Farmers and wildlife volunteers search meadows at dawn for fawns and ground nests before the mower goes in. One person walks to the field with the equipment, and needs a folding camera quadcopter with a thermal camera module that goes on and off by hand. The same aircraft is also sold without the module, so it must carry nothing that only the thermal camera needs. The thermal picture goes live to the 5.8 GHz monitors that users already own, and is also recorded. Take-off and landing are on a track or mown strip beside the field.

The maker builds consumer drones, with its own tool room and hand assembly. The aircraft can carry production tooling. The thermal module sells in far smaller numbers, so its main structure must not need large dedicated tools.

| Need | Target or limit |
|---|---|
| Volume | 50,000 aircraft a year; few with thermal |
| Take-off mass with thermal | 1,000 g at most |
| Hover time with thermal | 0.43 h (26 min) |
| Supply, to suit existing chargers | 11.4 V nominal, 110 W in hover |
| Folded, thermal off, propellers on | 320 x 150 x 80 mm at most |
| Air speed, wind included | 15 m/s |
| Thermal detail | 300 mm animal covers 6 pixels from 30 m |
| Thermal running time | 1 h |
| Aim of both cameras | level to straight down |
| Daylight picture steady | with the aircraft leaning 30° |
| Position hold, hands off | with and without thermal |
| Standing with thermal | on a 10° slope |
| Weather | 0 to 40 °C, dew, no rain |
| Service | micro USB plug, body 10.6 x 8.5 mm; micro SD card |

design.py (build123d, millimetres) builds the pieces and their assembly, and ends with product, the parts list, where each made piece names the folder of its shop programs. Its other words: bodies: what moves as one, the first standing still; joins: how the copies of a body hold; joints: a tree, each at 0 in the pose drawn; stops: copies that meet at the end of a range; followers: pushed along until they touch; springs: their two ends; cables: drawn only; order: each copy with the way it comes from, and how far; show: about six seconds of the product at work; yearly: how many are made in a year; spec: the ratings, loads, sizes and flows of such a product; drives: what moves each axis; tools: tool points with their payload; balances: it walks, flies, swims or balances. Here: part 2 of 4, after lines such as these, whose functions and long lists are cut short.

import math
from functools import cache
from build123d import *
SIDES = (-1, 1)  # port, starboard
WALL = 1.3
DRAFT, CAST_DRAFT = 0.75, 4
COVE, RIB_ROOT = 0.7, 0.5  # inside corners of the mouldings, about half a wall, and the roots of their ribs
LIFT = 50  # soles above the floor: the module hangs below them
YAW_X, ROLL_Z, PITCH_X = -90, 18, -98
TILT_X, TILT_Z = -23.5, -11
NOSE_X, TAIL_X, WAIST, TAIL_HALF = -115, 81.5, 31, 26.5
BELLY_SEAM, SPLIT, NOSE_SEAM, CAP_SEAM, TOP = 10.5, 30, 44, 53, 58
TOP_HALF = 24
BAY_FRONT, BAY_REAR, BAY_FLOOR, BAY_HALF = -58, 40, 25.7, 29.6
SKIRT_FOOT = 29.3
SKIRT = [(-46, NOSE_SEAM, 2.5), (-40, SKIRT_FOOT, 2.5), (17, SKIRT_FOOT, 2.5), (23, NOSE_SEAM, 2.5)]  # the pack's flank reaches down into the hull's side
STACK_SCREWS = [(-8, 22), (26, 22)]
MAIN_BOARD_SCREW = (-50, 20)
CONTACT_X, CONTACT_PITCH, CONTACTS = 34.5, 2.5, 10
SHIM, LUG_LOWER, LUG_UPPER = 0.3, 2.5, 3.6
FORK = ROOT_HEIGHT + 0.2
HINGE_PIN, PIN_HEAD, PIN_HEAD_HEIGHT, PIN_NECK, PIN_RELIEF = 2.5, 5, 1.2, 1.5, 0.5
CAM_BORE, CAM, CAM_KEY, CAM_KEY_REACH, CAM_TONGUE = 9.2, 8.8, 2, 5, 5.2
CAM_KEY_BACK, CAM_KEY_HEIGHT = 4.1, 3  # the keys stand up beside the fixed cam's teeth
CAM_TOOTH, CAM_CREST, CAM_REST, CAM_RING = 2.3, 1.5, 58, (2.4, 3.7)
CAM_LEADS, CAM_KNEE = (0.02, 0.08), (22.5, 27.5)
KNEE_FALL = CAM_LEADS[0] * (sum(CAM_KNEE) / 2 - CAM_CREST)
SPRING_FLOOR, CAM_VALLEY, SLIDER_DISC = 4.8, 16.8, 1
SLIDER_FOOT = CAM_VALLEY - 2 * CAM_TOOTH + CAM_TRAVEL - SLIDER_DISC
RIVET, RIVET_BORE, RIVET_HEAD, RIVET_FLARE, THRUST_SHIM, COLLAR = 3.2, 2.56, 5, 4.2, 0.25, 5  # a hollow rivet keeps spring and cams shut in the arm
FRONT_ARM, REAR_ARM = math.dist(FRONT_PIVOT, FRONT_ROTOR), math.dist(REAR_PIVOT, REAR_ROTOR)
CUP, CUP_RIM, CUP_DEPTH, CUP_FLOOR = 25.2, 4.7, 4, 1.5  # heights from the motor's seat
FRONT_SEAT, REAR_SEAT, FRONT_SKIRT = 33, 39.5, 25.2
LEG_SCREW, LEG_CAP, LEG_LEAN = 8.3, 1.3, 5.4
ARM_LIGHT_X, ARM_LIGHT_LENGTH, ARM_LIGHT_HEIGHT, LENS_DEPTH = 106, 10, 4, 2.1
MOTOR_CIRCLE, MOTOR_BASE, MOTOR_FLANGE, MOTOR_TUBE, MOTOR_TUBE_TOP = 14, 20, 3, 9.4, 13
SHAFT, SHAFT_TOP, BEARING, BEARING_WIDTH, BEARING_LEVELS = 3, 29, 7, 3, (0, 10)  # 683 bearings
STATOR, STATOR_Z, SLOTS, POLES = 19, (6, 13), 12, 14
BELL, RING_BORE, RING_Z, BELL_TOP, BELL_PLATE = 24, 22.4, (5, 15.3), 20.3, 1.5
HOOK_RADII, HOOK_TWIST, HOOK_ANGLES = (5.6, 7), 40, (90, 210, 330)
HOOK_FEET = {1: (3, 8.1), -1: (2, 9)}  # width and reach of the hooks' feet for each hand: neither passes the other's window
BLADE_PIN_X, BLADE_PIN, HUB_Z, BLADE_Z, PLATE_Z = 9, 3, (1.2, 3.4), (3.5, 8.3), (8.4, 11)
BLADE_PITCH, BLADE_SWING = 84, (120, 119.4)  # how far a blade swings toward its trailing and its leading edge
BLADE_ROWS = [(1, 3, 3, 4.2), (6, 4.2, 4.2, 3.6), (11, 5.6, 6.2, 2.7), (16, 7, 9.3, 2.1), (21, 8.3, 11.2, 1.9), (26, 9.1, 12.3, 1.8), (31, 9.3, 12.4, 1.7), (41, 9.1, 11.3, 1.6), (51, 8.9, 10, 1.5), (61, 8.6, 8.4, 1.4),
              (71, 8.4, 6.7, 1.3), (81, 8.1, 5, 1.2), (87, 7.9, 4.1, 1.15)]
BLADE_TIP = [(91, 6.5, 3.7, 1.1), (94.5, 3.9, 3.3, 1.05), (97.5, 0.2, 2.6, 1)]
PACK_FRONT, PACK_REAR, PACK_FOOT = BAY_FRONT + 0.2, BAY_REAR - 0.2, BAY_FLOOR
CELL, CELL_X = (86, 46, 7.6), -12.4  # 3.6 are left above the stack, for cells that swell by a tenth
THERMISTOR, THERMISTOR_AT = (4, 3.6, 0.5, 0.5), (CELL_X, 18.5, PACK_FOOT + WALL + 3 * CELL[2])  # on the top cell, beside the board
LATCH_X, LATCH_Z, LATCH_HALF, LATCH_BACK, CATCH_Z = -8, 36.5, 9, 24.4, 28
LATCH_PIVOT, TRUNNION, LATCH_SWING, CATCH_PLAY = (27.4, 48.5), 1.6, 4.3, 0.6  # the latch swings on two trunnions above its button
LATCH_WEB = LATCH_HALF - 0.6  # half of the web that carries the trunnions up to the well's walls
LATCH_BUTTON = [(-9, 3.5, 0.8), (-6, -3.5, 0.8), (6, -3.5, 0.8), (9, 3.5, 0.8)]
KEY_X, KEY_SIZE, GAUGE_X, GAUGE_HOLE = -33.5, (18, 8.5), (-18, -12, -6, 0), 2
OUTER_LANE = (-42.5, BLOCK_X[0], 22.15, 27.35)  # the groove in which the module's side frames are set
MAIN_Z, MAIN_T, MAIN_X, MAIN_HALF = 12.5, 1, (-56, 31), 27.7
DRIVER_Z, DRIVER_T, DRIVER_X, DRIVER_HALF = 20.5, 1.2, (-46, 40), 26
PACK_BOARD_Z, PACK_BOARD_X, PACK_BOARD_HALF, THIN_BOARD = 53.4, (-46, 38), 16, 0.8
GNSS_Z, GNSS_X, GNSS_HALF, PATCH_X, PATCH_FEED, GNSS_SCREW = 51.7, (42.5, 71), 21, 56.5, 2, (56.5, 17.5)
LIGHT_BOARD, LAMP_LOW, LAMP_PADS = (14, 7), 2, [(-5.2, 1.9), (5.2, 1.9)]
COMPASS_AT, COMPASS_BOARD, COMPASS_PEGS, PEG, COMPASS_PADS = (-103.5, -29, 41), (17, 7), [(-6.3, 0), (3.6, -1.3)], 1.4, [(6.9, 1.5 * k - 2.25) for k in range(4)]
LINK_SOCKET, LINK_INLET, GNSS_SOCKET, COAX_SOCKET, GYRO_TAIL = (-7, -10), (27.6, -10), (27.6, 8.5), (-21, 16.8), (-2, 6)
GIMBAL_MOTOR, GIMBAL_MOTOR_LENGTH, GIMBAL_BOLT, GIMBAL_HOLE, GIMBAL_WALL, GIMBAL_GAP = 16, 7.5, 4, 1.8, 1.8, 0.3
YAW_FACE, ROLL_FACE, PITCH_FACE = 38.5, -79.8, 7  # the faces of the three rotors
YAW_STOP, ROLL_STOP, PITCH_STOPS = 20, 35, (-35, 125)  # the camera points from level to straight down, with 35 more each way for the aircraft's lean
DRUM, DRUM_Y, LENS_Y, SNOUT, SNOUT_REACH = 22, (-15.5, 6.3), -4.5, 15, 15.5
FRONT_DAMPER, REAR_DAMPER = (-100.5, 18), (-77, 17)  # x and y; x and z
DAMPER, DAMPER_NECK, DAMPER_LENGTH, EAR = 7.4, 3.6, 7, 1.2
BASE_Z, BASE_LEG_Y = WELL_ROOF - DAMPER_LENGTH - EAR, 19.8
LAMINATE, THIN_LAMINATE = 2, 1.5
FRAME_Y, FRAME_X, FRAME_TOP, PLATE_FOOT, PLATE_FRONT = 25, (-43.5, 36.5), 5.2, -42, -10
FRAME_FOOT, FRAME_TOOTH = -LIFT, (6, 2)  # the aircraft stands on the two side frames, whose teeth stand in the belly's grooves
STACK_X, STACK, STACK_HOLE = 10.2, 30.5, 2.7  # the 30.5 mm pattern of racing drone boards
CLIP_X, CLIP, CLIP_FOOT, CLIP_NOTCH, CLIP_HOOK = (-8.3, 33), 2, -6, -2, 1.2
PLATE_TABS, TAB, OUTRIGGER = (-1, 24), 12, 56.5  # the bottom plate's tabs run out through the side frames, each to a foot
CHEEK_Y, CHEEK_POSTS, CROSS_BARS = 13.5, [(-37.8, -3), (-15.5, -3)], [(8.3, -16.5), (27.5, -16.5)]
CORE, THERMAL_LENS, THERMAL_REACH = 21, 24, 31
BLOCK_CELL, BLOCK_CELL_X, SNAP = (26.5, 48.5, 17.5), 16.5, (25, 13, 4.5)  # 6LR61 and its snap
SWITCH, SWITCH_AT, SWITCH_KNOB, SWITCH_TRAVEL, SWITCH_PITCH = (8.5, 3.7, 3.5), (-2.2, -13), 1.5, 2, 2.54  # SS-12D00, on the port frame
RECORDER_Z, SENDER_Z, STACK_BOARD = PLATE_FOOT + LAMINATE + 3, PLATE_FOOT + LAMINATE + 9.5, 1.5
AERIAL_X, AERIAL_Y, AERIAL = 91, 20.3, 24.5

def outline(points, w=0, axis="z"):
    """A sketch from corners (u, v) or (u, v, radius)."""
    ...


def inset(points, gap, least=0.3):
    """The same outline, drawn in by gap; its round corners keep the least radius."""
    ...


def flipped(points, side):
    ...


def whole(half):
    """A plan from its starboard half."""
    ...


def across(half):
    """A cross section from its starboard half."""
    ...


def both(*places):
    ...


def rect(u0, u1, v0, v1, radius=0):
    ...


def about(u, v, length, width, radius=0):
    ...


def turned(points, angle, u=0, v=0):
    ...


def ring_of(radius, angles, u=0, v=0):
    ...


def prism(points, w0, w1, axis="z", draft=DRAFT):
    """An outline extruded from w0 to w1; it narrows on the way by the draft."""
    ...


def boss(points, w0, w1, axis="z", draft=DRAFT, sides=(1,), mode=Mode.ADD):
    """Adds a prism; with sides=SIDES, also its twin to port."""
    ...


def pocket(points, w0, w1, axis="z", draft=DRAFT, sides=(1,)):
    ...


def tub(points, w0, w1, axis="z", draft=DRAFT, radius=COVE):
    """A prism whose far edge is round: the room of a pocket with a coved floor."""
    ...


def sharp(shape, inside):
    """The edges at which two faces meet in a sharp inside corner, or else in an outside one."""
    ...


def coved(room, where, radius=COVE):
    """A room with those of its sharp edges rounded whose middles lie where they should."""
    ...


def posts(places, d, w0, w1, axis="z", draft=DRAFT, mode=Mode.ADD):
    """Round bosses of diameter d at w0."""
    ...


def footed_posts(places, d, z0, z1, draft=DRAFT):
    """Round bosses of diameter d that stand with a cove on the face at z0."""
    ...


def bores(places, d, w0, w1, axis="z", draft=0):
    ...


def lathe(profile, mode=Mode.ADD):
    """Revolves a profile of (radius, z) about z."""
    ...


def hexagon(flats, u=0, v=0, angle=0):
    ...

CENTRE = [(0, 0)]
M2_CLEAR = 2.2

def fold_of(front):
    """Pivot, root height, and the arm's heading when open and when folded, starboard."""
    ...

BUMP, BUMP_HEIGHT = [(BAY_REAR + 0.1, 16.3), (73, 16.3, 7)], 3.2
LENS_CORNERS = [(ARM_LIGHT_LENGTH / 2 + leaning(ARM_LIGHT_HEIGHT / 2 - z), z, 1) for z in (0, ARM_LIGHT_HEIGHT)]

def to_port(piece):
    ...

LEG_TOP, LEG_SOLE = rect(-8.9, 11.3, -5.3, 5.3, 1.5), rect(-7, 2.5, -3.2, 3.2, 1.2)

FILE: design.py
def make_leg():
    """Under the motor's axis."""
    under, floor = FRONT_SKIRT - LEG_CAP, FRONT_SEAT - CUP_DEPTH
    with BuildPart() as leg:
        posts(CENTRE, CUP, FRONT_SKIRT, under, draft=2)
        chamfer(leg.edges().sort_by(Axis.Z)[0], 0.45)
        pocket(rect(-14, -8.9, -7, 7), under - 1, FRONT_SKIRT + 1, draft=0)
        loft([outline(LEG_TOP, under + 0.1), outline(LEG_SOLE, 0)], ruled=True)
        posts(both((0, LEG_SCREW)), 5.4, under + 0.5, floor)
        loft([outline(inset(LEG_TOP, 1.1), FRONT_SKIRT + 0.1), outline(inset(LEG_SOLE, 1.2), 2)], ruled=True, mode=Mode.SUBTRACT)
        bores(both((0, LEG_SCREW)), 3.6, under - 1, floor - 1.3, draft=DRAFT)
        bores(both((0, LEG_SCREW)), 1.9, under, floor + 1)
    return leg.part


def make_arm_lens():
    """Stands on z = 0, with its outer face on y = 0."""
    with BuildPart() as lens:
        boss(inset(across(LENS_CORNERS), 0.03), 0, LENS_DEPTH, "y", 0)
        pocket(about(0, ARM_LIGHT_HEIGHT / 2, 4.4, 2, 0.4), LENS_DEPTH, LENS_DEPTH - 1, "y", 0)
    return lens.part


# ---- Hinge: heights from the underside of the arm's root

def cam_fall(angle):
    """How far a flank lies below its crest, at an angle from the crest's middle."""
    (gentle, steep), (start, end) = CAM_LEADS, CAM_KNEE
    blend = min(max(angle, start), end) - start
    return gentle * (angle - CAM_CREST) + (steep - gentle) * (blend ** 2 / (2 * (end - start)) + max(angle - end, 0))


def cam_teeth(inner, outer, base, way):
    """Two teeth with helical flanks, their crests along x; they stand on z = base, upward (1) or downward (-1)."""
    def section(angle, height):
        (x0, y0), (x1, y1) = turned([(inner, 0), (outer, 0)], angle)
        return Wire.make_polygon([(x0, y0, base - 0.5 * way), (x1, y1, base - 0.5 * way), (x1, y1, base + height * way), (x0, y0, base + height * way)])

    breaks = (CAM_CREST, *CAM_KNEE, sum(CAM_KNEE) / 2 + (CAM_TOOTH + 0.2 - KNEE_FALL) / CAM_LEADS[1])
    stretches = [[a + (b - a) * k / 4 for k in range(5)] for a, b in zip(breaks, breaks[1:])]
    with BuildPart() as teeth:
        for crest in (0, 180):
            add(Solid.make_loft([section(crest + CAM_CREST * side, CAM_TOOTH) for side in SIDES]))
            for angles in stretches:
                add([Solid.make_loft([section(crest + angle * side, CAM_TOOTH - cam_fall(angle)) for angle in angles]) for side in SIDES])
    return teeth.part


CAM_TOP, TONGUE_TOP = FORK - 0.05, FORK + 0.95


def make_fixed_cam():
    """Its tongue lies in the upper lug, and its rim is the arm's upper journal."""
    with BuildPart() as cam:
        add(cam_teeth(1.9, CAM_RING[1] + 0.15, CAM_VALLEY, -1).rotate(Axis.Z, 90))
        posts(CENTRE, CAM_BORE - 0.1, CAM_TOP, CAM_VALLEY, draft=0.6)
        posts(CENTRE, 2 * CAM_RING[0] - 0.3, CAM_VALLEY, CAM_VALLEY - CAM_TOOTH + 0.3, draft=0)
        boss(about(0, 0, CAM_TONGUE, CAM_BORE + 0.2, 1), CAM_TOP, TONGUE_TOP, draft=0.5)
        bores(CENTRE, RIVET + 0.04, SLIDER_FOOT, TONGUE_TOP)
        bores(CENTRE, RIVET_FLARE, TONGUE_TOP, TONGUE_TOP - 0.5, draft=45)
    return cam.part


def make_sliding_cam():
    """Its crests lie along x, its keys along y."""
    top = SLIDER_FOOT + SLIDER_DISC
    with BuildPart() as cam:
        posts(CENTRE, CAM, SLIDER_FOOT, top, draft=0.5)
        boss(rect(-CAM_KEY / 2, CAM_KEY / 2, CAM_KEY_BACK, CAM_KEY_REACH, 0.1), SLIDER_FOOT, SLIDER_FOOT + CAM_KEY_HEIGHT, draft=0.25, sides=SIDES)
        add(cam_teeth(*CAM_RING, top, 1))
        bores(CENTRE, RIVET + 0.2, SLIDER_FOOT - 1, FORK)
    return cam.part


def make_hinge_rivet():
    """As set: its flared mouth leads the pin in."""
    r, bore, flare = RIVET / 2, RIVET_BORE / 2, (RIVET_FLARE - RIVET) / 2
    with BuildPart() as rivet:
        lathe([(bore, -SHIM), (RIVET_HEAD / 2, -SHIM), (RIVET_HEAD / 2, 0), (r, 0), (r, TONGUE_TOP - flare), (r + flare, TONGUE_TOP), (bore + flare, TONGUE_TOP), (bore, TONGUE_TOP - flare)])
    return rivet.part


def socket_pin(d, shank, thread, relief=0):
    """A shoulder pin with a low head on z = 0, a hexagon socket and an M2 end."""
    with BuildPart() as pin:
        lathe([(0, PIN_HEAD_HEIGHT), (PIN_HEAD / 2, PIN_HEAD_HEIGHT, 0.3), (PIN_HEAD / 2, 0), (d / 2, 0), (d / 2, -shank), (1, -shank), (1, -shank - thread), (0, -shank - thread)])
        pocket(hexagon(1.5, angle=30), PIN_HEAD_HEIGHT, 0, draft=0)
        if relief:
            lathe(rect(PIN_NECK / 2, d, -shank - relief, -shank), Mode.SUBTRACT)
    return pin.part


NUT_SEAT = sum(HUB_Z) / 2
HINGE_PIN_SEAT = FORK + LUG_UPPER - PIN_HEAD_HEIGHT - 0.1
HINGE_SHANK, BLADE_SHANK = HINGE_PIN_SEAT + SHIM, PLATE_Z[1] - PIN_HEAD_HEIGHT - NUT_SEAT
BLADE_THREAD = 1.6


def make_hinge_pin():
    return socket_pin(HINGE_PIN, HINGE_SHANK, LUG_LOWER, PIN_RELIEF)


def make_blade_pin():
    """Its shank runs through the hub, so that the nut is drawn up steel on steel."""
    return socket_pin(BLADE_PIN, BLADE_SHANK, BLADE_THREAD, PIN_RELIEF)


def tube(d, bore, z0, z1):
    with BuildPart() as part:
        posts(CENTRE, d, z0, z1, draft=0)
        bores(CENTRE, bore, z0, z1)
    return part.part


# Coil springs: outside diameter, wire, active coils, free and fitted length
HINGE_SPRING = (8.6, 1.1, 2.4, 10.5, SLIDER_FOOT - SPRING_FLOOR)  # the greased cams hold the arm open against its rotor and the wind, and snap it home from the middle of its swing
PROP_SPRING = (7, 0.5, 2, 7, 4.2)
LATCH_SPRING = (4, 0.4, 5, 9.5, 6.4)


def spring(outer, wire, coils, free, fitted):
    return tube(outer, outer - 2 * wire, 0, fitted)


def make_hinge_spring():
    return spring(*HINGE_SPRING)


def make_prop_spring():
    return spring(*PROP_SPRING)


def make_latch_spring():
    return spring(*LATCH_SPRING)


# ---- Rotor motor: z = 0 on its seat

CLIP_GROOVE, CLIP_THICKNESS = 2.3, 0.6  # DIN 6799
SHAFT_SHIM = 0.3  # keeps the clip off the bearing's outer ring
SHAFT_COLLAR, BELL_FOOT = 4.2, MOTOR_TUBE_TOP + 0.6  # the collar stands on the upper bearing, and the bell is pressed down to it
SHAFT_END, SHAFT_SEAT, BEARING_SEAT, BEARING_SHOULDER = -SHAFT_SHIM - CLIP_THICKNESS - 1.1, SHAFT - 0.03, BEARING + 0.02, BEARING - 1.2
MOTOR_HOLES = ring_of(MOTOR_CIRCLE / 2, (0, 120, 240))


def make_motor_base():
    with BuildPart() as base:
        posts(CENTRE, MOTOR_BASE, 0, MOTOR_FLANGE, draft=2)
        posts(CENTRE, MOTOR_TUBE + 1.2, MOTOR_FLANGE, STATOR_Z[0], draft=2)
        posts(CENTRE, MOTOR_TUBE, STATOR_Z[0], MOTOR_TUBE_TOP, draft=0)
        for angle in (60, 180, 300):  # for the leads and for air
            pocket(turned([(6.2, -2.2, 1), (12, -4.6), (12, 4.6), (6.2, 2.2, 1)], angle), MOTOR_FLANGE + 0.01, -1, draft=2)
        bores(CENTRE, BEARING_SHOULDER, 0, MOTOR_TUBE_TOP)
        for z in BEARING_LEVELS:
            bores(CENTRE, BEARING_SEAT, z, z + BEARING_WIDTH)
        bores(MOTOR_HOLES, 2, 0, MOTOR_FLANGE)
    return base.part


def make_motor_stator():
    """Twelve wound teeth."""
    z0, z1 = STATOR_Z
    with BuildPart() as stator:
        posts(CENTRE, MOTOR_TUBE + 2, z0, z1, draft=0)
        tooth = [(5, -0.7), (8.6, -0.7), (8.6, -1.8), (9.3, -1.9), (STATOR / 2, 0), (9.3, 1.9), (8.6, 1.8), (8.6, 0.7), (5, 0.7)]
        coil = [(5.9, -1.3), (8.4, -1.9), (8.4, 1.9), (5.9, 1.3)]
        add([prism(turned(shape, 360 / SLOTS * k), z0 - over, z1 + over, draft=0) for k in range(SLOTS) for shape, over in ((tooth, 0), (coil, 1.4))])
        bores(CENTRE, MOTOR_TUBE + 0.04, z0, z1)
    return stator.part


def make_motor_rotor():
    """A steel ring with fourteen magnets."""
    with BuildPart() as rotor:
        add(tube(BELL, RING_BORE, *RING_Z))
        magnet = rect(STATOR / 2 + 0.3, RING_BORE / 2 + 0.1, -1.8, 1.8)
        add([prism(turned(magnet, 360 / POLES * k), STATOR_Z[0] - 0.3, STATOR_Z[1] + 0.3, draft=0) for k in range(POLES)])
    return rotor.part


def make_motor_shaft():
    end, r = SHAFT_END, SHAFT / 2
    with BuildPart() as shaft:
        lathe([(0, end), (r - 0.3, end), (r, end + 0.3), (r, SHAFT_TOP - 0.4), (r - 0.4, SHAFT_TOP), (0, SHAFT_TOP)])
        posts(CENTRE, SHAFT_COLLAR, MOTOR_TUBE_TOP, BELL_FOOT, draft=0)
        lathe(rect(CLIP_GROOVE / 2, SHAFT, -SHAFT_SHIM - CLIP_THICKNESS - 0.05, -SHAFT_SHIM), Mode.SUBTRACT)
    return shaft.part


def bayonet_window(hand):
    """An L: the hook drops in on the x axis and is turned against the rotor's way, so that the drive presses it into the closed end."""
    (width, reach), half = HOOK_FEET[hand], HOOK_TWIST / 2
    inner, outer, end, corner = HOOK_RADII[0] - 0.15, HOOK_RADII[1] + 0.25, width / 2 + 0.03, 1 / math.cos(math.radians(half))
    slot = [*turned([(inner, -end), (outer, -end)], -half), (outer * corner, 0, outer), *turned([(outer, end), (inner, end)], half), (inner * corner, 0, inner)]
    return turned(slot, -half * hand), rect(inner + 0.1, reach + 0.3, -width / 2 - 0.2, width / 2 + 0.2, 0.3)


DETENT, SPIGOT, SPIGOT_FOOT = 0.4, RING_BORE - 0.04, RING_Z[1] - 1.4
SPRING_SEAT, SPRING_GRIP = BELL_TOP + HUB_Z[0] - PROP_SPRING[4], PROP_SPRING[0] - 0.08  # the foot of the pocket grips the spring's end coil


def motor_bell(hand):
    """It is balanced with its magnet ring and shaft."""
    r, under, (width, reach) = BELL / 2, BELL_TOP - BELL_PLATE, HOOK_FEET[hand]
    with BuildPart() as bell:
        lathe([(SHAFT_SEAT / 2 + 0.3, BELL_FOOT), (2.9, BELL_FOOT), (3, SPRING_SEAT - 1.3), (4.9, SPRING_SEAT - 1.3), (5, under), (10, under, 0.6), (10.1, SPIGOT_FOOT), (SPIGOT / 2, SPIGOT_FOOT),
               (SPIGOT / 2, RING_Z[1]), (r, RING_Z[1]), (r - 0.1, BELL_TOP - 1.3), (r - 1.5, BELL_TOP), (3.8, BELL_TOP), (3.75, SPRING_SEAT + 1.4), (SPRING_GRIP / 2, SPRING_SEAT + 0.9),
               (SPRING_GRIP / 2, SPRING_SEAT), (SHAFT_SEAT / 2, SPRING_SEAT), (SHAFT_SEAT / 2, BELL_FOOT + 0.3)])
        for angle in HOOK_ANGLES:
            for shape in bayonet_window(hand):
                pocket(turned(shape, angle), under - 0.5, BELL_TOP + 1, draft=0)
            # The spring lifts the hook's foot into this detent
            pocket(turned(rect(HOOK_RADII[1], reach + 0.2, -width / 2 - 0.1, width / 2 + 0.1), angle - HOOK_TWIST * hand), under - 0.5, under + DETENT, draft=0)
    return bell.part


def make_motor_bell_cw():
    return motor_bell(-1)


def make_motor_bell_ccw():
    return motor_bell(1)


# ---- Propeller: z = 0 on top of the bell

BLADE_PINS, HOOK_CATCH, HUB_BORE = [(BLADE_PIN_X * side, 0) for side in SIDES], DETENT - BELL_PLATE, SHAFT + 0.05  # the bore is reamed: it centres the propeller


def hook_window(hand):
    half = HOOK_FEET[hand][0] / 2 + 0.05
    return rect(HOOK_RADII[1], HOOK_RADII[1] + 4.6, -half, half)


def prop_hub(hand):
    (inner, outer), (width, reach) = HOOK_RADII, HOOK_FEET[hand]
    with BuildPart() as hub:
        boss([(-17.6, 0, 4), (0, -9, 8), (17.6, 0, 4), (0, 9, 8)], *HUB_Z)
        for angle in HOOK_ANGLES:
            pocket(turned(hook_window(hand), angle), 0, HUB_Z[1] + 1, draft=0)
            boss(turned(rect(inner, outer, -width / 2, width / 2), angle), HUB_Z[0], HOOK_CATCH, draft=0)
            boss(turned(rect(inner, reach, -width / 2, width / 2), angle), HOOK_CATCH, HOOK_CATCH - 1.3, draft=0)
        posts(CENTRE, 5.6, HUB_Z[1], PLATE_Z[0])
        boss(about(0, 0, 1.4, 9, 0.5), HUB_Z[1], PLATE_Z[0])  # the blades stop on this web
        bores(CENTRE, HUB_BORE, 0, PLATE_Z[0])
        bores(BLADE_PINS, BLADE_PIN + 0.1, 0, HUB_Z[1])
        for x, y in BLADE_PINS:
            pocket(hexagon(4.05, x, y, 30), HUB_Z[0], NUT_SEAT, draft=0)
    return hub.part


def make_prop_hub_cw():
    return prop_hub(-1)


def make_prop_hub_ccw():
    return prop_hub(1)


def make_prop_plate():
    with BuildPart() as plate:
        boss(about(0, 0, 2 * BLADE_PIN_X + 8.8, 8.8, 4.3), *PLATE_Z, draft=2)
        fillet(plate.faces().sort_by(Axis.Z)[-1].edges(), 0.5)
        bores(BLADE_PINS, BLADE_PIN + 0.1, *PLATE_Z)
        bores(CENTRE, SHAFT + 0.3, *PLATE_Z)
        bores(BLADE_PINS, PIN_HEAD + 0.4, PLATE_Z[1], PLATE_Z[1] - PIN_HEAD_HEIGHT)
    return plate.part


BLADE_TAIL = 0.9  # the trailing edge is blunt


def camber_line(x, lead, trail, share):
    """The middle of the blade's section at a share of its chord, from the leading edge."""
    twist = min(1, (x - 1) / 20) * math.atan(BLADE_PITCH / (2 * math.pi * (x + BLADE_PIN_X)))
    y = lead - share * (lead + trail)
    return Vector(x, y, sum(BLADE_Z) / 2 + y * math.tan(twist) + min(1, (x - 1) / 20) * 0.16 * (lead + trail) * share * (1 - share))


def aerofoil(x, lead, trail, thickness):
    tail = max(0.45, BLADE_TAIL / thickness)
    shape = ((0, 0), (0.05, 0.62), (0.15, 0.9), (0.3, 1), (0.5, 0.9 + 0.1 * tail), (0.75, 0.55 + 0.45 * tail), (1, tail))
    top, under = ([camber_line(x, lead, trail, share) + Vector(0, 0, side * depth * thickness / 2) for share, depth in shape] for side in (1, -1))
    return Wire([Edge.make_spline([*top[::-1], *under[1:]], parameters=list(range(13))), Edge.make_line(under[-1], top[-1])])


@cache
def make_blade_ccw():
    """The pin at the origin, the leading edge toward +y."""
    with BuildPart() as blade:
        add(Solid.make_loft([aerofoil(*row) for row in (*BLADE_ROWS, *BLADE_TIP)]))
        for z in BLADE_Z:
            posts(CENTRE, 8.2, sum(BLADE_Z) / 2, z, draft=1)
        boss([(3, -2.2), (9.5, -1.6, 1.2), (9.5, 2.4, 1.2), (3, 2.4)], sum(BLADE_Z) / 2 + 0.9, BLADE_Z[1] - 0.3, draft=3)  # the flat pad on the shank
        bores(CENTRE, BLADE_PIN + 0.2, *BLADE_Z)
    return blade.part


def make_blade_cw():
    return to_port(make_blade_ccw())


# ---- Flight battery

PACK_SEAM, GATE_DIMPLE = NOSE_SEAM + 0.15, 0.35  # the tray's gate lies sunk in its underside
PACK_HEM = inset([(-80, 0), (-80, NOSE_SEAM), *SKIRT, (60, NOSE_SEAM), (60, 0)], NOSE_SEAM - PACK_SEAM)
LATCH_WINDOW = inset(turned(LATCH_BUTTON, 0, LATCH_X, LATCH_Z), -0.35)
TONGUE, PACK_RIM, LATCH_WELL_TOP = 1.5, 1.05, LATCH_PIVOT[1] + 1.2  # the tray's tongue is welded inside the cover's rim all round


def pack_skin(wall=0):
    foot = SKIRT_FOOT - 2 * wall
    section = across([(WAIST + (SPLIT - foot) * 0.01, foot), (WAIST - 0.24, CAP_SEAM, 2), (TOP_HALF, TOP, 5)])
    with BuildPart() as skin:
        boss(inset(section, wall), PACK_FRONT - 1, PACK_REAR + 1, "x", 0)
        boss(inset(rect(PACK_FRONT - 0.15, PACK_REAR + 0.15, -40, 40), wall), foot, TOP + 1, draft=0.6, mode=Mode.INTERSECT)
    return skin.part


@cache
def make_pack_cover():
    ramp = lambda x, half: whole([(x, half, 4), (PACK_REAR - 0.2, half)])
    with BuildPart() as cover:
        add(pack_skin())
        loft([outline(ramp(31, BUMP[0][1]), TOP), outline(ramp(34.5, 14.6), TOP + BUMP_HEIGHT)], ruled=True)
        fillet(cover.faces().sort_by(Axis.Z)[-1].edges().sort_by(Axis.X)[:-1], 1.5)
        add(coved(pack_skin(WALL), lambda p: p.Z > SKIRT_FOOT), mode=Mode.SUBTRACT)
        add(tub(rect(34.6, PACK_REAR - 1.5, -13, 13, 1), TOP - 2.5, TOP + BUMP_HEIGHT - WALL), mode=Mode.SUBTRACT)
        pocket(PACK_HEM, -40, 40, "y", 0)
        pocket(rect(PACK_FRONT + PACK_RIM, PACK_REAR - PACK_RIM, -BAY_HALF + 0.1, BAY_HALF - 0.1), PACK_SEAM, PACK_SEAM + TONGUE + 0.2, draft=0.6)
        for x, y in both(*((LATCH_X + (LATCH_HALF - 1.2) * end, LATCH_PIVOT[0] + 1) for end in SIDES)):  # ribs that keep the latches' trunnions down
            add(prism(about(x, y, 1, 4.4), TOP, LATCH_PIVOT[1] + TRUNNION / 2 + 0.15, draft=0.5) & pack_skin(WALL / 2))
        fillet([edge for edge in sharp(cover.part, inside=True) if abs(edge.center().X - LATCH_X) < LATCH_HALF], RIB_ROOT)
        pocket(LATCH_WINDOW, 33, 28, "y", 0, SIDES)
        pocket(inset(about(KEY_X, 0, *KEY_SIZE, 2), -0.1), TOP - 2, TOP + 1, draft=0)
        bores([(x, 0) for x in GAUGE_X], GAUGE_HOLE, TOP - 2, TOP + 1)
        footed_posts([*both((-38, 8), (-12, 14)), (24, 0)], 2.2, TOP - WALL, PACK_BOARD_Z + THIN_BOARD)  # they hold the board down on its foam
    return cover.part


@cache
def make_pack_tray():
    y, rim, x0, x1 = BAY_HALF - 0.35, BAY_HALF - 0.03, LATCH_X - LATCH_HALF, LATCH_X + LATCH_HALF
    plan = rect(PACK_FRONT, PACK_REAR, -y, y, 3)
    wells = [(x0, y + 1), (x0, LATCH_BACK + 0.2, COVE), (x1, LATCH_BACK + 0.2, COVE), (x1, y + 1)]
    inside, (w0, back, _), (w1, *_) = y - 1.15, *inset(wells, -1.15)[1:3]
    room = whole([(PACK_FRONT + 2 * PACK_RIM, inside, 1.85), (w0, inside, 1), (w0, back, 1), (w1, back, 1), (w1, inside, 1), (PACK_REAR - 2 * PACK_RIM, inside, 1.85)])
    cell_stop = CELL_X + CELL[0] / 2 + COVE
    with BuildPart() as tray:
        add(tub(plan, PACK_SEAM, PACK_FOOT, draft=0.6, radius=COVE + 1))
        boss(rect(PACK_FRONT + PACK_RIM, PACK_REAR - PACK_RIM, -rim, rim), PACK_SEAM, LATCH_WELL_TOP, draft=0.6)
        for end in (PACK_FOOT - 0.01, LATCH_WELL_TOP + 0.01):
            pocket(wells, PACK_SEAM, end, draft=-0.6, sides=SIDES)
        add(tub(room, PACK_SEAM, PACK_FOOT + WALL, draft=0.6), mode=Mode.SUBTRACT)
        pocket(room, PACK_SEAM, LATCH_WELL_TOP + 0.01, draft=-0.6)
        for span in ((PACK_FRONT - 1, x0 - 1.4), (x1 + 1.4, PACK_REAR + 1)):  # only the latches' wells rise above the tongue
            pocket(rect(*span, -40, 40), LATCH_WELL_TOP + 0.1, PACK_SEAM + TONGUE, draft=0.6)
        (py, pz), r = LATCH_PIVOT, TRUNNION / 2 + 0.1  # slots for the latch's trunnions, with a lead-in
        pocket([(py - r - 0.3, LATCH_WELL_TOP + 0.1), (py - r, pz + 0.3), (py - r, pz - r, r - 0.01), (py + r, pz - r, r - 0.01), (py + r, pz + 0.3), (py + r + 0.3, LATCH_WELL_TOP + 0.1)], x0 - 1.5, x1 + 1.5, "x", 0, SIDES)
        boss(rect(cell_stop, cell_stop + 1.2, 15, y - 0.8), PACK_FOOT + 1, PACK_FOOT + 5, sides=SIDES)
        for x in (-40, 15):  # ribs that hold the cells in the middle
            boss(rect(x - 0.6, x + 0.6, CELL[1] / 2 + 0.2, y - 0.7), PACK_FOOT + 1, PACK_FOOT + 14, draft=0.5, sides=SIDES)
        fillet([edge for edge in sharp(tray.part, inside=True) if edge.center().Z < PACK_SEAM - 1], RIB_ROOT)
        pocket(about(CONTACT_X, 0, 4, CONTACTS * CONTACT_PITCH, 0.6), PACK_FOOT - 1, PACK_FOOT + 2, draft=0)
        bores([(CELL_X, 0)], 7, PACK_FOOT, PACK_FOOT + GATE_DIMPLE, draft=45)
    return tray.part


def make_pack_latch():
    """For starboard, about x = 0."""
    back, face, hook, (py, pz) = 26.1, WAIST - WALL - 0.12, CATCH_Z - CATCH_PLAY, LATCH_PIVOT
    with BuildPart() as latch:
        boss(about(0, LATCH_Z, 2 * LATCH_HALF - 0.4, 10, 1), back, face, "y")
        boss(turned(LATCH_BUTTON, 0, 0, LATCH_Z), face, 32.5, "y")
        boss([(back, LATCH_Z), (back, hook - 1.5), (27.65, hook - 1.5), (28.7, hook - 0.3), (28.7, hook), (27.45, hook), (27.45, LATCH_Z)], -5, 5, "x", 0)
        boss(rect(py - TRUNNION / 2 + 0.1, py + TRUNNION / 2 - 0.1, LATCH_Z + 4, pz), -LATCH_WEB, LATCH_WEB, "x", 0)
        posts([LATCH_PIVOT], TRUNNION, -LATCH_HALF - 1.1, LATCH_HALF + 1.1, "x", 0)
        bores([(0, LATCH_Z)], LATCH_SPRING[0] + 0.5, back, LATCH_BACK + 0.15 + LATCH_SPRING[4], "y", DRAFT)
        for side in SIDES:
            pocket(about(5 * side, LATCH_Z + 0.6, 2.8, 3.6, 0.6), back, 31, "y")
    return latch.part


def make_pack_key():
    with BuildPart() as key:
        boss(inset(about(KEY_X, 0, *KEY_SIZE, 2), -1.2), TOP - WALL, TOP - WALL - 0.8)
        boss(about(KEY_X, 0, *KEY_SIZE, 2), TOP - WALL, TOP + 0.1)
    return key.part


def make_light_guide():
    with BuildPart() as guide:
        boss(rect(GAUGE_X[0] - 2.5, GAUGE_X[-1] + 2.5, -2, 2, 1), TOP - WALL, TOP - WALL - 1.2)
        posts([(x, 0) for x in GAUGE_X], GAUGE_HOLE - 0.3, TOP - WALL, TOP)
    return guide.part


def slab(length, width, height, radius=0):
    """A block that stands on z = 0."""
    with BuildPart() as block:
        boss(about(0, 0, length, width, radius), 0, height, draft=0)
    return block.part


def make_cell():
    with BuildPart() as cell:
        boss(rect(-CELL[1] / 2, CELL[1] / 2, 0, CELL[2], 1.5), -CELL[0] / 2, CELL[0] / 2, "x", 0)
        fillet(cell.faces().sort_by(Axis.X)[0].edges(), 1.2)  # the folded end of the pouch
    return cell.part


def make_cell_thermistor():
    return slab(*THERMISTOR)


# Pads, at their free thickness. The pack's is soft and barely squeezed; the module's two grip its battery and press on the belly; the thermal pads give a fifth
PACK_PAD, MODULE_PAD, BELLY_PAD, GYRO_PAD = (60, 26, 4, 2), (12, 40, 10, 1), (10, 40, 3, 1), (13, 13, 2, 1)
SINK_PAD, RADIO_PAD = (14, 14, 2.5, 1), (12, 12, 1.4, 1)


def make_pack_pad():
    return slab(*PACK_PAD)


def make_belly_pad():
    return slab(*BELLY_PAD)


def make_module_pad():
    return slab(*MODULE_PAD)


def make_gyro_pad():
    return slab(*GYRO_PAD)


def make_thermal_pad():
    return slab(*SINK_PAD)


CONTACT_YS = [(k - (CONTACTS - 1) / 2) * CONTACT_PITCH for k in range(CONTACTS)]


def make_contact_block():
    with BuildPart() as block:
        boss(about(0, 0, 5, 28, 1), 0, 3.8, draft=0)
        add([prism(about(0, y, 3.2, 0.5), 3.8, 10.5, draft=0) for y in CONTACT_YS])
    return block.part


def make_pack_socket():
    with BuildPart() as socket:
        boss(about(0, 0, 5.6, 28, 0.6), 0, 8, draft=0)
        add([prism(about(0, y, 3.6, 0.5), 0, 6.5, draft=0) for y in CONTACT_YS], mode=Mode.SUBTRACT)
    return socket.part

# ---- Boards, with the underside on z = 0, and what stands on them

PROCESSOR_X, PROCESSOR, RADIO_X, RADIO, GYRO_X = 12.5, (20, 20, 2.8), COAX_SOCKET[0], (16, 20, 2.2), 8


def bare_board(x, half, thickness, holes=(), d=M2_CLEAR):
    with BuildPart() as board:
        boss(rect(*x, -half, half, 2), 0, thickness, draft=0)
        if holes:
            bores(holes, d, 0, thickness)
    return board.part


def make_main_board():
    return bare_board(MAIN_X, MAIN_HALF, MAIN_T, both(*STACK_SCREWS, MAIN_BOARD_SCREW))


def make_driver_board():
    return bare_board(DRIVER_X, DRIVER_HALF, DRIVER_T, both(*STACK_SCREWS))


def make_pack_board():
    return bare_board(PACK_BOARD_X, PACK_BOARD_HALF, THIN_BOARD)


def make_satellite_board():
    return bare_board(GNSS_X, GNSS_HALF, THIN_BOARD, both(GNSS_SCREW), 1.9)


def make_light_board():
    return bare_board((-LIGHT_BOARD[0] / 2, LIGHT_BOARD[0] / 2), LIGHT_BOARD[1] / 2, THIN_BOARD)


def make_compass_board():
    return bare_board((-COMPASS_BOARD[0] / 2, COMPASS_BOARD[0] / 2), COMPASS_BOARD[1] / 2, THIN_BOARD, COMPASS_PEGS, PEG + 0.1)


def make_sonar():
    """Looks toward -z from the board."""
    with BuildPart() as sonar:
        lathe([(0, 0), (5, 0), (5, -6.5), (4.1, -6.5), (4.1, -6), (0, -6)])
        bores([(1.2 * i, 1.2 * j) for i in range(-3, 4) for j in range(-3, 4) if math.hypot(i, j) < 3.1], 0.8, -6.1, -5.6)  # its grille
    return sonar.part


def make_flow_camera():
    with BuildPart() as camera:
        boss(about(0, 0, 7, 7), 0, -2.8, draft=0)
        lathe([(0, 0), (2.1, 0), (2.1, -5.6), (1.4, -5.6), (1.1, -5.2), (0, -5.2)])
    return camera.part


def make_patch_aerial():
    with BuildPart() as patch:
        boss(about(0, 0, 25, 25, 3), 0, 4, draft=0)
        posts([(0, PATCH_FEED)], 2.4, 4, 4.6, draft=20)
    return patch.part


# ---- Gimbal

GIMBAL_BOLTS = [(GIMBAL_BOLT * side, 0) for side in SIDES]
GIMBAL_THREAD, GIMBAL_SHAFT, GIMBAL_BORE = 2.6, 4.2, 3.4  # the harness runs through the hollow shafts
HARNESS_HOLE, HARNESS_TURN, YOKE_LAND, LEAD_HOLE, STATOR_LEAD = 3.6, 4.4, 1.4, 2, (3, 5)
STOP_HALF = 1.4  # half the width of the fingers that meet the stops


def make_gimbal_stator():
    """Its foot on z = 0; the rotor's face lies at -GIMBAL_MOTOR_LENGTH."""
    with BuildPart() as stator:
        lathe([(GIMBAL_SHAFT / 2, 0), (GIMBAL_MOTOR / 2, 0), (GIMBAL_MOTOR / 2, -1.4), (6.3, -1.4), (6.3, -4.5), (GIMBAL_SHAFT / 2, -4.5)])
        bores(GIMBAL_BOLTS, 1.6, 0, -GIMBAL_THREAD)
    return stator.part


def make_gimbal_rotor():
    with BuildPart() as rotor:
        bore, shaft = GIMBAL_BORE / 2, GIMBAL_SHAFT / 2 - 0.02
        lathe([(bore, -0.2), (shaft, -0.2), (shaft, -4.55), (6.5, -4.55), (6.5, -1.7), (GIMBAL_MOTOR / 2, -1.7), (GIMBAL_MOTOR / 2, -GIMBAL_MOTOR_LENGTH), (bore, -GIMBAL_MOTOR_LENGTH)])
        bores(GIMBAL_BOLTS, 1.6, -GIMBAL_MOTOR_LENGTH, GIMBAL_THREAD - GIMBAL_MOTOR_LENGTH)
    return rotor.part


def make_damper():
    """Its bellows stands between z = 0 and DAMPER_LENGTH, with a neck and a head at each end."""
    r, neck, top = DAMPER / 2, DAMPER_NECK / 2, DAMPER_LENGTH
    lower = [(0.9, -EAR - 1), (2.2, -EAR - 1), (2.7, -EAR), (neck, -EAR), (neck, 0), (r - 0.7, 0), (r, 1.8, 1.6)]
    with BuildPart() as damper:
        lathe([*lower, (r - 1, top / 2, 1), *[(p[0], top - p[1], *p[2:]) for p in lower[::-1]]])
    return damper.part


@cache
def make_gimbal_base():
    (dx, dz), foot = REAR_DAMPER, YAW_FACE + GIMBAL_MOTOR_LENGTH
    outer = BASE_LEG_Y + EAR
    with BuildPart() as base:
        boss(whole([(-101.5, 10, 2), (-104.2, 14, 2), (-104.2, 21.3, 3.7), (-96.4, 21.3, 3.7), (-93, 13.5, 3), (-86, 13.5, 3), (-83, outer + 0.3, 1), (-73.2, outer + 0.3, 1)]), BASE_Z, BASE_Z + EAR)
        posts([(YAW_X, 0)], GIMBAL_MOTOR + 3.8, BASE_Z + EAR, foot + GIMBAL_WALL)
        for side in SIDES:
            leg = [flipped(points, side) for points in (rect(-82.4, -73.35, BASE_LEG_Y - 0.25, outer + 0.25), rect(dx - 3.4, dx + 3.4, BASE_LEG_Y + 0.05, outer - 0.05))]
            loft([outline(leg[0], BASE_Z), outline(leg[1], dz - 3.8)], ruled=True)
            bores([REAR_DAMPER], DAMPER_NECK, (BASE_LEG_Y - 1) * side, (outer + 1) * side, "y")
        bores([(YAW_X, 0)], GIMBAL_MOTOR + 1, BASE_Z - 0.01, foot, draft=DRAFT)
        bores([(YAW_X + x, y) for x, y in GIMBAL_BOLTS], GIMBAL_HOLE, foot - 1, foot + 3)
        bores([(YAW_X, 0)], HARNESS_HOLE, foot - 1, foot + 3)
        bores([(YAW_X + STATOR_LEAD[0], -STATOR_LEAD[1])], LEAD_HOLE, foot - 1, foot + 3)
        boss(turned(rect(6, 9.5, GIMBAL_MOTOR / 2 + 0.8, GIMBAL_MOTOR / 2 + 2.6), YAW_STOP, YAW_X), BASE_Z, YAW_FACE - 1.5, draft=0, sides=SIDES)  # the yaw yoke's foot stops on these
        bores(both(FRONT_DAMPER), DAMPER_NECK, BASE_Z - 1, BASE_Z + 2)
    return base.part


def foot_face(reach, u):
    """The inner face of a yoke's foot, with a degree of draft, at u from the rotor's axis."""
    return reach - GIMBAL_WALL - u * math.tan(math.radians(1))


def yoke(reach, ahead, cup, taper, lugs, lug_height, finger):
    """A cup about z for one motor, open at z = 0, and a foot on x = reach for the rotor of the motor before it.
    Lugs on the cup's rim stop the next link, and a finger on the foot meets the lugs of the link before."""
    floor, half = GIMBAL_MOTOR_LENGTH - GIMBAL_GAP, GIMBAL_MOTOR / 2 + 0.8
    bolts = [(0, -ahead + u) for u, _ in GIMBAL_BOLTS]
    with BuildPart() as part:
        plan = [(-cup, -cup, cup - 0.1), (3, -cup), (reach + 3, -half + 0.4), (reach + 3, half - 0.4), (3, cup), (-cup, cup, cup - 0.1)]
        boss(plan, 0, YOKE_LAND, draft=0)
        boss(plan, YOKE_LAND, floor + GIMBAL_WALL, draft=taper)
        boss([(-half, 0), (0.3 - half, -ahead - half, half - 0.4), (half - 0.3, -ahead - half, half - 0.4), (half, 0)], reach, reach - 3, "x", 0)
        if finger:
            boss(rect(reach - 3, reach + 1, -STOP_HALF, STOP_HALF), 1 - ahead - half, -ahead - finger, draft=0)
        pocket([(foot_face(reach, ahead), 0), (foot_face(reach, -13), -ahead - 13), (0, -ahead - 13), (0, 0)], -15, 15, "y", 0)
        for lug in lugs:
            boss(lug, 0, -lug_height, draft=0)
        split(bisect_by=Plane.YZ.offset(reach), keep=Keep.BOTTOM)
        bores(CENTRE, GIMBAL_MOTOR + 0.8, 0, floor, draft=1.5)
        pocket(rect(half + 2, reach - 2.2, 2.4 - half, half - 2.4, 1.5), 0, floor, draft=2)
        bores(GIMBAL_BOLTS, GIMBAL_HOLE, floor - 1, floor + 3)
        bores(CENTRE, HARNESS_HOLE, floor - 1, floor + 3)
        bores([STATOR_LEAD], LEAD_HOLE, floor - 1, floor + 3)
        bores(bolts, GIMBAL_HOLE, reach, reach - 3, "x")
        bores([(0, -ahead)], HARNESS_HOLE, reach, reach - 3, "x")
        bores([(reach - HARNESS_TURN, 0)], HARNESS_HOLE, floor - 1, floor + 3)
    return part.part


YAW_YOKE = (YAW_FACE - ROLL_Z, ROLL_FACE + GIMBAL_GAP - YAW_X, 11.5, 10)
ROLL_YOKE = (ROLL_FACE - PITCH_X, PITCH_FACE + GIMBAL_GAP, 10.6, 5)


def make_yaw_yoke():
    lug = [(9.3, STOP_HALF), (11.2, STOP_HALF), (10.7, 3.7), (8.7, 3.7)]
    return yoke(*YAW_YOKE, [turned(flipped(lug, side), 90 + ROLL_STOP * side) for side in SIDES], 1.7, 0)


def make_roll_yoke():
    return yoke(*ROLL_YOKE, [rect(8.6, 10.6, -STOP_HALF, STOP_HALF)], 0.8, 11.2)


DRUM_BORE, LENS_BORE, LENS_GLASS = DRUM - 3, 8.2, 12.6


def camera_vents():
    return [prism(about(5.5, LENS_Y - 1 + 2.6 * (k - 1.5), 3.4, 1.5, 0.5), 12, 5, draft=1) for k in range(4)]


def make_camera_case():
    """The pitch axis along y, the lens toward -x."""
    lens = [(LENS_Y, 0)]
    with BuildPart() as case:
        for y in DRUM_Y:
            posts(CENTRE, DRUM, LENS_Y, y, "y", 1)
        posts(CENTRE, GIMBAL_MOTOR, DRUM_Y[1], PITCH_FACE, "y", 2)
        for down, side in zip(PITCH_STOPS, (1, -1)):  # they meet the roll yoke's lug
            boss(turned(flipped([(8.6, STOP_HALF), (10.6, STOP_HALF), (10.1, 3.4), (8.1, 3.4)], side), -down), DRUM_Y[1], PITCH_FACE + 0.1, "y", 0)
        posts(lens, SNOUT + 0.6, -4, -SNOUT_REACH, "x", 2)
        bores(CENTRE, DRUM_BORE + 0.2, DRUM_Y[0], PITCH_FACE - GIMBAL_WALL, "y", 1)
        bores(lens, LENS_BORE + 0.2, -SNOUT_REACH, -6, "x", 1)
        bores(lens, LENS_GLASS, -SNOUT_REACH, 1.2 - SNOUT_REACH, "x")
        bores(GIMBAL_BOLTS, GIMBAL_HOLE, PITCH_FACE + 1, 3, "y")
        bores(CENTRE, HARNESS_HOLE, PITCH_FACE + 1, 3, "y")
        for side in SIDES:  # cooling ribs above and below, and four vents
            add([prism(about(0, LENS_Y + 3.1 * (k - 2.5), 5.4, 2.2, 0.4), 12 * side, 10.4 * side, draft=3) for k in range(6)], mode=Mode.SUBTRACT)
        add(camera_vents(), mode=Mode.SUBTRACT)
    return case.part


def make_camera_cap():
    with BuildPart() as cap:
        posts(CENTRE, DRUM_BORE + 0.14, 0, -1.8, draft=1)
        add([prism(about(0, y, 2 * math.sqrt(64 - y * y) - 1, 1.3, 0.5), 0, -0.6, draft=3) for y in (-5.6, -2.8, 0, 2.8, 5.6)], mode=Mode.SUBTRACT)
    return cap.part


def make_camera_module():
    with BuildPart() as module:
        boss(about(LENS_Y, 0, 10, 10, 1), 0.7, -5.3, "x", 0)
        posts([(LENS_Y, 0)], LENS_BORE - 0.05, -5.3, 1.5 - SNOUT_REACH, "x", 0)
    return module.part


# ---- Thermal module

SLOT = THIN_LAMINATE + 0.1
STACK_HOLES = both((STACK_X - STACK / 2, STACK / 2), (STACK_X + STACK / 2, STACK / 2))
RELIEF = 0.8  # the router's cutter leaves round corners


def notch(u, width, mouth, root):
    """A notch with a round root, in an edge that runs toward +u."""
    root += math.copysign(RELIEF, root - mouth)
    return [(u - width / 2, mouth), (u - width / 2, root, RELIEF), (u + width / 2, root, RELIEF), (u + width / 2, mouth)]


def frame_tooth(x0, x1):
    """On the frame's top edge, with a lead-in at each end."""
    top = FRAME_TOP + FRAME_TOOTH[1]
    return [(x0, FRAME_TOP, RELIEF), (x0, top - 0.6), (x0 + 0.6, top), (x1 - 0.6, top), (x1, top - 0.6), (x1, FRAME_TOP, RELIEF)]


BLOCK_CELL_Z = CROSS_BARS[0][1] + 2.5
TOOTH_X = (OUTER_LANE[0] + 0.35, OUTER_LANE[1] - 0.35)
FRAME_OUTLINE = [(FRAME_X[0], FRAME_TOP - 0.3), (TOOTH_X[0] - RELIEF, FRAME_TOP - 0.3), (TOOTH_X[0], FRAME_TOP + 0.2), *frame_tooth(TOOTH_X[0], TOOTH_X[0] + FRAME_TOOTH[0])[1:], *notch(CLIP_X[0], CLIP + 0.1, FRAME_TOP, CLIP_NOTCH),
                 *frame_tooth(TOOTH_X[1] - FRAME_TOOTH[0], TOOTH_X[1])[:-1], (TOOTH_X[1], FRAME_TOP + 0.2), (TOOTH_X[1] + RELIEF, FRAME_TOP - 0.3, RELIEF), (TOOTH_X[1] + 3, FRAME_TOP - 0.3, RELIEF), (TOOTH_X[1] + 4, FRAME_TOP),
                 *notch(CLIP_X[1], CLIP + 0.1, FRAME_TOP, CLIP_NOTCH), (FRAME_X[1], FRAME_TOP, 0.8), (FRAME_X[1], FRAME_FOOT, 2), (FRAME_X[0], FRAME_FOOT, 3)]
FRAME_WINDOWS = [*(about(x, PLATE_FOOT + LAMINATE / 2, TAB + 2.2, LAMINATE + 0.1, 1) for x in PLATE_TABS), about(BLOCK_CELL_X, BLOCK_CELL_Z + BLOCK_CELL[2] / 2, SNAP[0] + 1, SNAP[1] + 1, 4),
                 rect(-5, 30, -36, -22, 3), [(-38.5, -7.5, 3), (-18, -7.5, 3), (-12, -14, 3), (-12, -44, 3), (-38.5, -44, 3)]]  # the battery's snap lies in one; the last lets a driver reach the tilt screw


def side_frame(side):
    """Flat, with its outer face on top for port, and below for starboard."""
    with BuildPart() as frame:
        boss(FRAME_OUTLINE, 0, LAMINATE, draft=0)
        for window in FRAME_WINDOWS:
            pocket(window, 0, LAMINATE, draft=0)
        if side < 0:
            pocket(about(*SWITCH_AT, SWITCH_KNOB + SWITCH_TRAVEL + 1.5, SWITCH_KNOB + 0.9, RELIEF), 0, LAMINATE, draft=0)
        bores([*CHEEK_POSTS, *CROSS_BARS], M2_CLEAR, 0, LAMINATE)
        bores(sunk_holes(side), 4.5, *((LAMINATE, LAMINATE - 1.2) if side < 0 else (0, 1.2)), draft=45)
    return frame.part


def sunk_holes(side):
    return [*CHEEK_POSTS, *CROSS_BARS] if side > 0 else CHEEK_POSTS


def make_side_frame_port():
    return side_frame(-1)


def make_side_frame_starboard():
    return side_frame(1)


def plate_tab(x):
    y, x0, x1 = FRAME_Y, x - TAB / 2, x + TAB / 2
    return [(x0 - SLOT, y), (x0 - SLOT, y - 0.9, RELIEF), (x0, y - 0.9, RELIEF), (x0, OUTRIGGER + 5, 5), (x1, OUTRIGGER + 5, 5), (x1, y - 0.9, RELIEF), (x1 + SLOT, y - 0.9, RELIEF), (x1 + SLOT, y)]


PLATE_OUTLINE = whole([(PLATE_FRONT, FRAME_Y, 1), *(p for x in PLATE_TABS for p in plate_tab(x)), (FRAME_X[1] - 2, FRAME_Y, 1)])
OUTRIGGER_FEET = both(*((x, OUTRIGGER) for x in PLATE_TABS))
# Each prong rocks on a thin neck. Its hook lies on the belly plate's rim, and the load draws it in; the tab below is pressed to free it, and stops on the side frame
PRONG, PRONG_NECK, PRONG_TAB = (WAIST + 0.3, WAIST + 2.3), (0.2, 1.7), (30.4, -15)
FRAME_OUTSIDE = FRAME_Y + LAMINATE + 0.05
CLIP_OUTLINE = across([(FRAME_Y - 0.05, CLIP_FOOT, 0.5), (FRAME_Y - 0.05, CLIP_NOTCH), (FRAME_OUTSIDE, CLIP_NOTCH), (FRAME_OUTSIDE, CLIP_FOOT, 0.5), (FRAME_OUTSIDE + WALL, CLIP_FOOT, 0.5),
                       (FRAME_OUTSIDE + WALL, PRONG_NECK[0] - 1.1, 0.4), (FRAME_OUTSIDE - 0.3, PRONG_NECK[0] - 1.1, 0.5), (FRAME_OUTSIDE - 0.3, PRONG_NECK[0], 0.5), (PRONG[0], PRONG_NECK[0], 0.5),
                       (PRONG[0], PRONG_TAB[1] + 4), (PRONG_TAB[0], PRONG_TAB[1] + 1.5), (*PRONG_TAB, 0.5), (PRONG[1], PRONG_TAB[1], 1), (PRONG[1], BELLY_SEAM + 3, 0.4), (PRONG[0] + 0.3, BELLY_SEAM + 3),
                       (WAIST - CLIP_HOOK, BELLY_SEAM + 0.5), (WAIST - CLIP_HOOK, BELLY_SEAM), (PRONG[0], BELLY_SEAM), (PRONG[0], PRONG_NECK[1], 0.5), (FRAME_OUTSIDE - 0.3, PRONG_NECK[1], 0.5),
                       (FRAME_OUTSIDE - 0.3, FRAME_TOP, 0.5)])
CHEEK_OUTLINE = [(-42, 1.5, 3), (-11.3, 1.5, 3), (-11.3, -7, 3), (-19.5, -16, 4), (-28, -16, 4), (-42, -7, 3)]
CHEEK_HOLES = [*CHEEK_POSTS, (TILT_X, TILT_Z)]


def laminate(points, thickness, holes=(), d=M2_CLEAR):
    with BuildPart() as plate:
        boss(points, 0, thickness, draft=0)
        if holes:
            bores(holes, d, 0, thickness)
    return plate.part


def make_bottom_plate():
    with BuildPart() as plate:
        add(laminate(PLATE_OUTLINE, LAMINATE, STACK_HOLES, STACK_HOLE))
        bores(OUTRIGGER_FEET, M2_CLEAR, 0, LAMINATE)
    return plate.part


def make_body_clip():
    with BuildPart() as clip:
        boss(CLIP_OUTLINE, 0, CLIP, draft=0)
        boss(rect(0.1 - FRAME_Y, 2.3 - BLOCK_CELL[1] / 2, 1.6, FRAME_TOP, 0.5), 0, -6)  # the battery's shoulder stops on this lug
    return clip.part


def make_cheek():
    return laminate(CHEEK_OUTLINE, THIN_LAMINATE, CHEEK_HOLES)


CRADLE, CORE_BACK = CORE + 2.4, 5.5
CRADLE_FLOOR = CORE_BACK + COVE


def make_thermal_cradle():
    """The tilt axis along y, the lens toward -x."""
    with BuildPart() as cradle:
        add(tub(about(0, 0, CRADLE + 0.1, CRADLE + 0.1, 2.4), -4.5, CRADLE_FLOOR + WALL, "x", 0.6, COVE + WALL))
        add(tub(about(0, 0, CORE + 0.25, CORE + 0.25, 1.2), -4.5, CRADLE_FLOOR, "x", 0.6), mode=Mode.SUBTRACT)
        posts([(8.2 * u, 7.2 * v) for u in SIDES for v in SIDES], 2, CRADLE_FLOOR + 0.1, CORE_BACK, "x", 10)  # the core seats on four pads, clear of the cove
        pocket(about(0, 0, 14, 12, 2), CORE_BACK - 1, CRADLE_FLOOR + 2, "x", 0)
        bores(CENTRE, M2_CLEAR, -15, 15, "y")
    return cradle.part


def make_thermal_core():
    front, r = -11, THERMAL_LENS / 2
    with BuildPart() as core:
        boss(about(0, 0, CORE, CORE, 1.5), CORE_BACK, front, "x", 0)
        barrel = [(front, 0), (front, 9.5), (-19, 9.5), (-19, 10.6), (-24, 10.6), (-24.5, r), (-THERMAL_REACH, r, 0.6), (-THERMAL_REACH, r - 1.6), (1 - THERMAL_REACH, r - 2), (1.2 - THERMAL_REACH, 8),
                  (3.5 - THERMAL_REACH, 5.5), (2.8 - THERMAL_REACH, 0)]
        revolve(outline(barrel), Axis.X)
        posts(ring_of(11.8, (45, 135, 225, 315)), 2.6, front, front - 0.8, "x", 0)
        for side in SIDES:
            bores(CENTRE, 2, CORE / 2 * side, (CORE / 2 - 4) * side, "y")
    return core.part


def make_recorder():
    with BuildPart() as board:
        boss(about(STACK_X, 0, 36, 36, 2.5), 0, STACK_BOARD, draft=0)
        boss(about(STACK_X - 4, 0, 10, 10), STACK_BOARD, STACK_BOARD + 1.2, draft=0)
        boss(about(STACK_X + 10, 0, 14, 15), STACK_BOARD, STACK_BOARD + 1.9, draft=0)
        bores(STACK_HOLES, STACK_HOLE, 0, STACK_BOARD)
    return board.part


SENDER_REAR, SOCKET_X = 42, 33


def make_transmitter():
    with BuildPart() as board:
        boss([(STACK_X - 18, -18, 2.5), (29, -18, 2), (29, -12.5), (SENDER_REAR, -12.5, 1), (SENDER_REAR, 12.5, 1), (SOCKET_X + 3, 12.5), (SOCKET_X + 3, 24), (29, 24), (29, 18), (STACK_X - 18, 18, 2.5)], 0, STACK_BOARD, draft=0)
        boss(about(STACK_X, 0, 22, 20, 1), STACK_BOARD, STACK_BOARD + 3, draft=0)
        boss(rect(34.5, 40.5, -7, -2), 0, -2, draft=0)
        bores(STACK_HOLES, STACK_HOLE, 0, STACK_BOARD)
    return board.part


SMA = 6.35  # 1/4-36


def make_aerial_socket():
    """SMA jack for a board's edge, along x from the edge."""
    with BuildPart() as socket:
        boss(about(0, 0, 6.4, 6.4), -3.5, 1.6, "x", 0)
        pocket(rect(-4, 0, -4, 4), -STACK_BOARD / 2, STACK_BOARD / 2, draft=0)
        posts(CENTRE, SMA, 1.6, 8, "x", 0)
    return socket.part


def make_aerial_plug():
    with BuildPart() as plug:
        boss(hexagon(8), 3, 10, "x", 0)
        posts(CENTRE, 5.6, 10, 17.5, "x", 0)
        bores(CENTRE, SMA, 3, 8, "x")
    return plug.part


def make_aerial():
    x = AERIAL_X - SOCKET_X - 3
    with BuildPart() as aerial:
        posts([(x, 0)], AERIAL, -8, 5, draft=0)
        fillet(aerial.edges().filter_by(GeomType.CIRCLE), 2)
        posts(CENTRE, 4.2, 17.5, 34, "x", 0)
        posts(CENTRE, 2.8, 34, x - 10, "x", 0)
        bores([(x, 0)], 1.8, -8, -7.4)
    return aerial.part


def make_block_cell():
    length, width, height = BLOCK_CELL
    with BuildPart() as cell:
        boss(rect(-length / 2, length / 2, 0, height, 2), -width / 2 + 2, width / 2, "y", 0)
        posts([(6.35 * side, height / 2) for side in SIDES], 5.7, -width / 2 + 2, -width / 2, "y", 0)
    return cell.part


def make_battery_snap():
    """In the battery's own coordinates, on its studs."""
    face, z = 1.5 - BLOCK_CELL[1] / 2, BLOCK_CELL[2] / 2
    with BuildPart() as snap:
        boss(about(0, z, *SNAP[:2], 4), face, face - SNAP[2], "y", 0)
        bores([(6.35 * side, z) for side in SIDES], 5.7, face, -BLOCK_CELL[1] / 2, "y")
    return snap.part


def make_switch():
    """Its face on z = 0, the pins below."""
    length, width, height = SWITCH
    with BuildPart() as switch:
        boss(about(0, 0, length, width), 0, -height, draft=0)
        pocket(about(0, 0, SWITCH_KNOB + SWITCH_TRAVEL, SWITCH_KNOB + 0.1), 0, -1, draft=0)
        add([prism(about(k * SWITCH_PITCH, 0, 0.6, 0.4), -height, -height - 3, draft=0) for k in (-1, 0, 1)])
    return switch.part


# ---- Standard parts

def screw(d, length, head, height, top, point=0.0):
    with BuildPart() as part:
        lathe([(0, height), (top / 2, height), (head / 2, height * 0.5), (head / 2, 0), (d / 2, 0), (d / 2, -length + (point or d / 8)), (0.2 if point else d * 0.38, -length), (0, -length)])
        pocket(hexagon(d * 0.6), height, height * 0.4, draft=0)
    return part.part


def pan_screw(d, length):
    return screw(d, length, 2 * d, 0.8 * d, 1.2 * d)


def tapping_screw(d, length):
    return screw(d, length, 1.9 * d, 0.83 * d, 1.3 * d, 0.8 * d)


def sunk_screw(d, length):
    with BuildPart() as part:
        lathe([(0, 0), (1.12 * d, 0), (d / 2, -0.62 * d), (d / 2, -length), (0, -length)])
        pocket(hexagon(1.3), 0, -0.9, draft=0)
    return part.part


def nut(d, flats, height):
    with BuildPart() as part:
        boss(hexagon(flats), 0, height, draft=0)
        bores(CENTRE, d, 0, height)
    return part.part


def pillar(d, length, thread):
    """Tapped M2 at both ends."""
    with BuildPart() as part:
        posts(CENTRE, d, 0, length, draft=0)
        bores(CENTRE, 2, 0, thread)
        bores(CENTRE, 2, length, length - thread)
    return part.part


def e_clip():
    with BuildPart() as clip:
        add(tube(6, CLIP_GROOVE, 0, CLIP_THICKNESS))
        pocket([(0, -0.97), (4, -1.4), (4, 1.4), (0, 0.97)], 0, CLIP_THICKNESS, draft=0)
    return clip.part


# ---- Places

UP = Pos(0, 0, LIFT)
CORNERS = [(True, -1), (True, 1), (False, -1), (False, 1)]
FRONTS = CORNERS[:2]
CORNER_NAMES = ["front port", "front starboard", "rear port", "rear starboard"]
BELOW = Rot(180, 0, 0)  # for a screw that is driven upward
UPRIGHT = Rot(90, 0, 0)  # stands a flat piece along the hull: its y becomes z


def on(x, y, z):
    return Pos(x, y, z + LIFT)


def outward(side):
    """Turns z toward that side."""
    return Rot(-90 * side, 0, 0)


def pivot_at(front, side):
    (x, y), root, *_ = fold_of(front)
    return on(x, y * side, root)


def arm_at(front, side):
    (x, y), root, opened, _ = fold_of(front)
    return on(x, y * side, 0) * Rot(0, 0, opened * side)


def seat_at(front, side):
    return arm_at(front, side) * (Pos(FRONT_ARM, 0, FRONT_SEAT) if front else Pos(REAR_ARM, 0, REAR_SEAT))
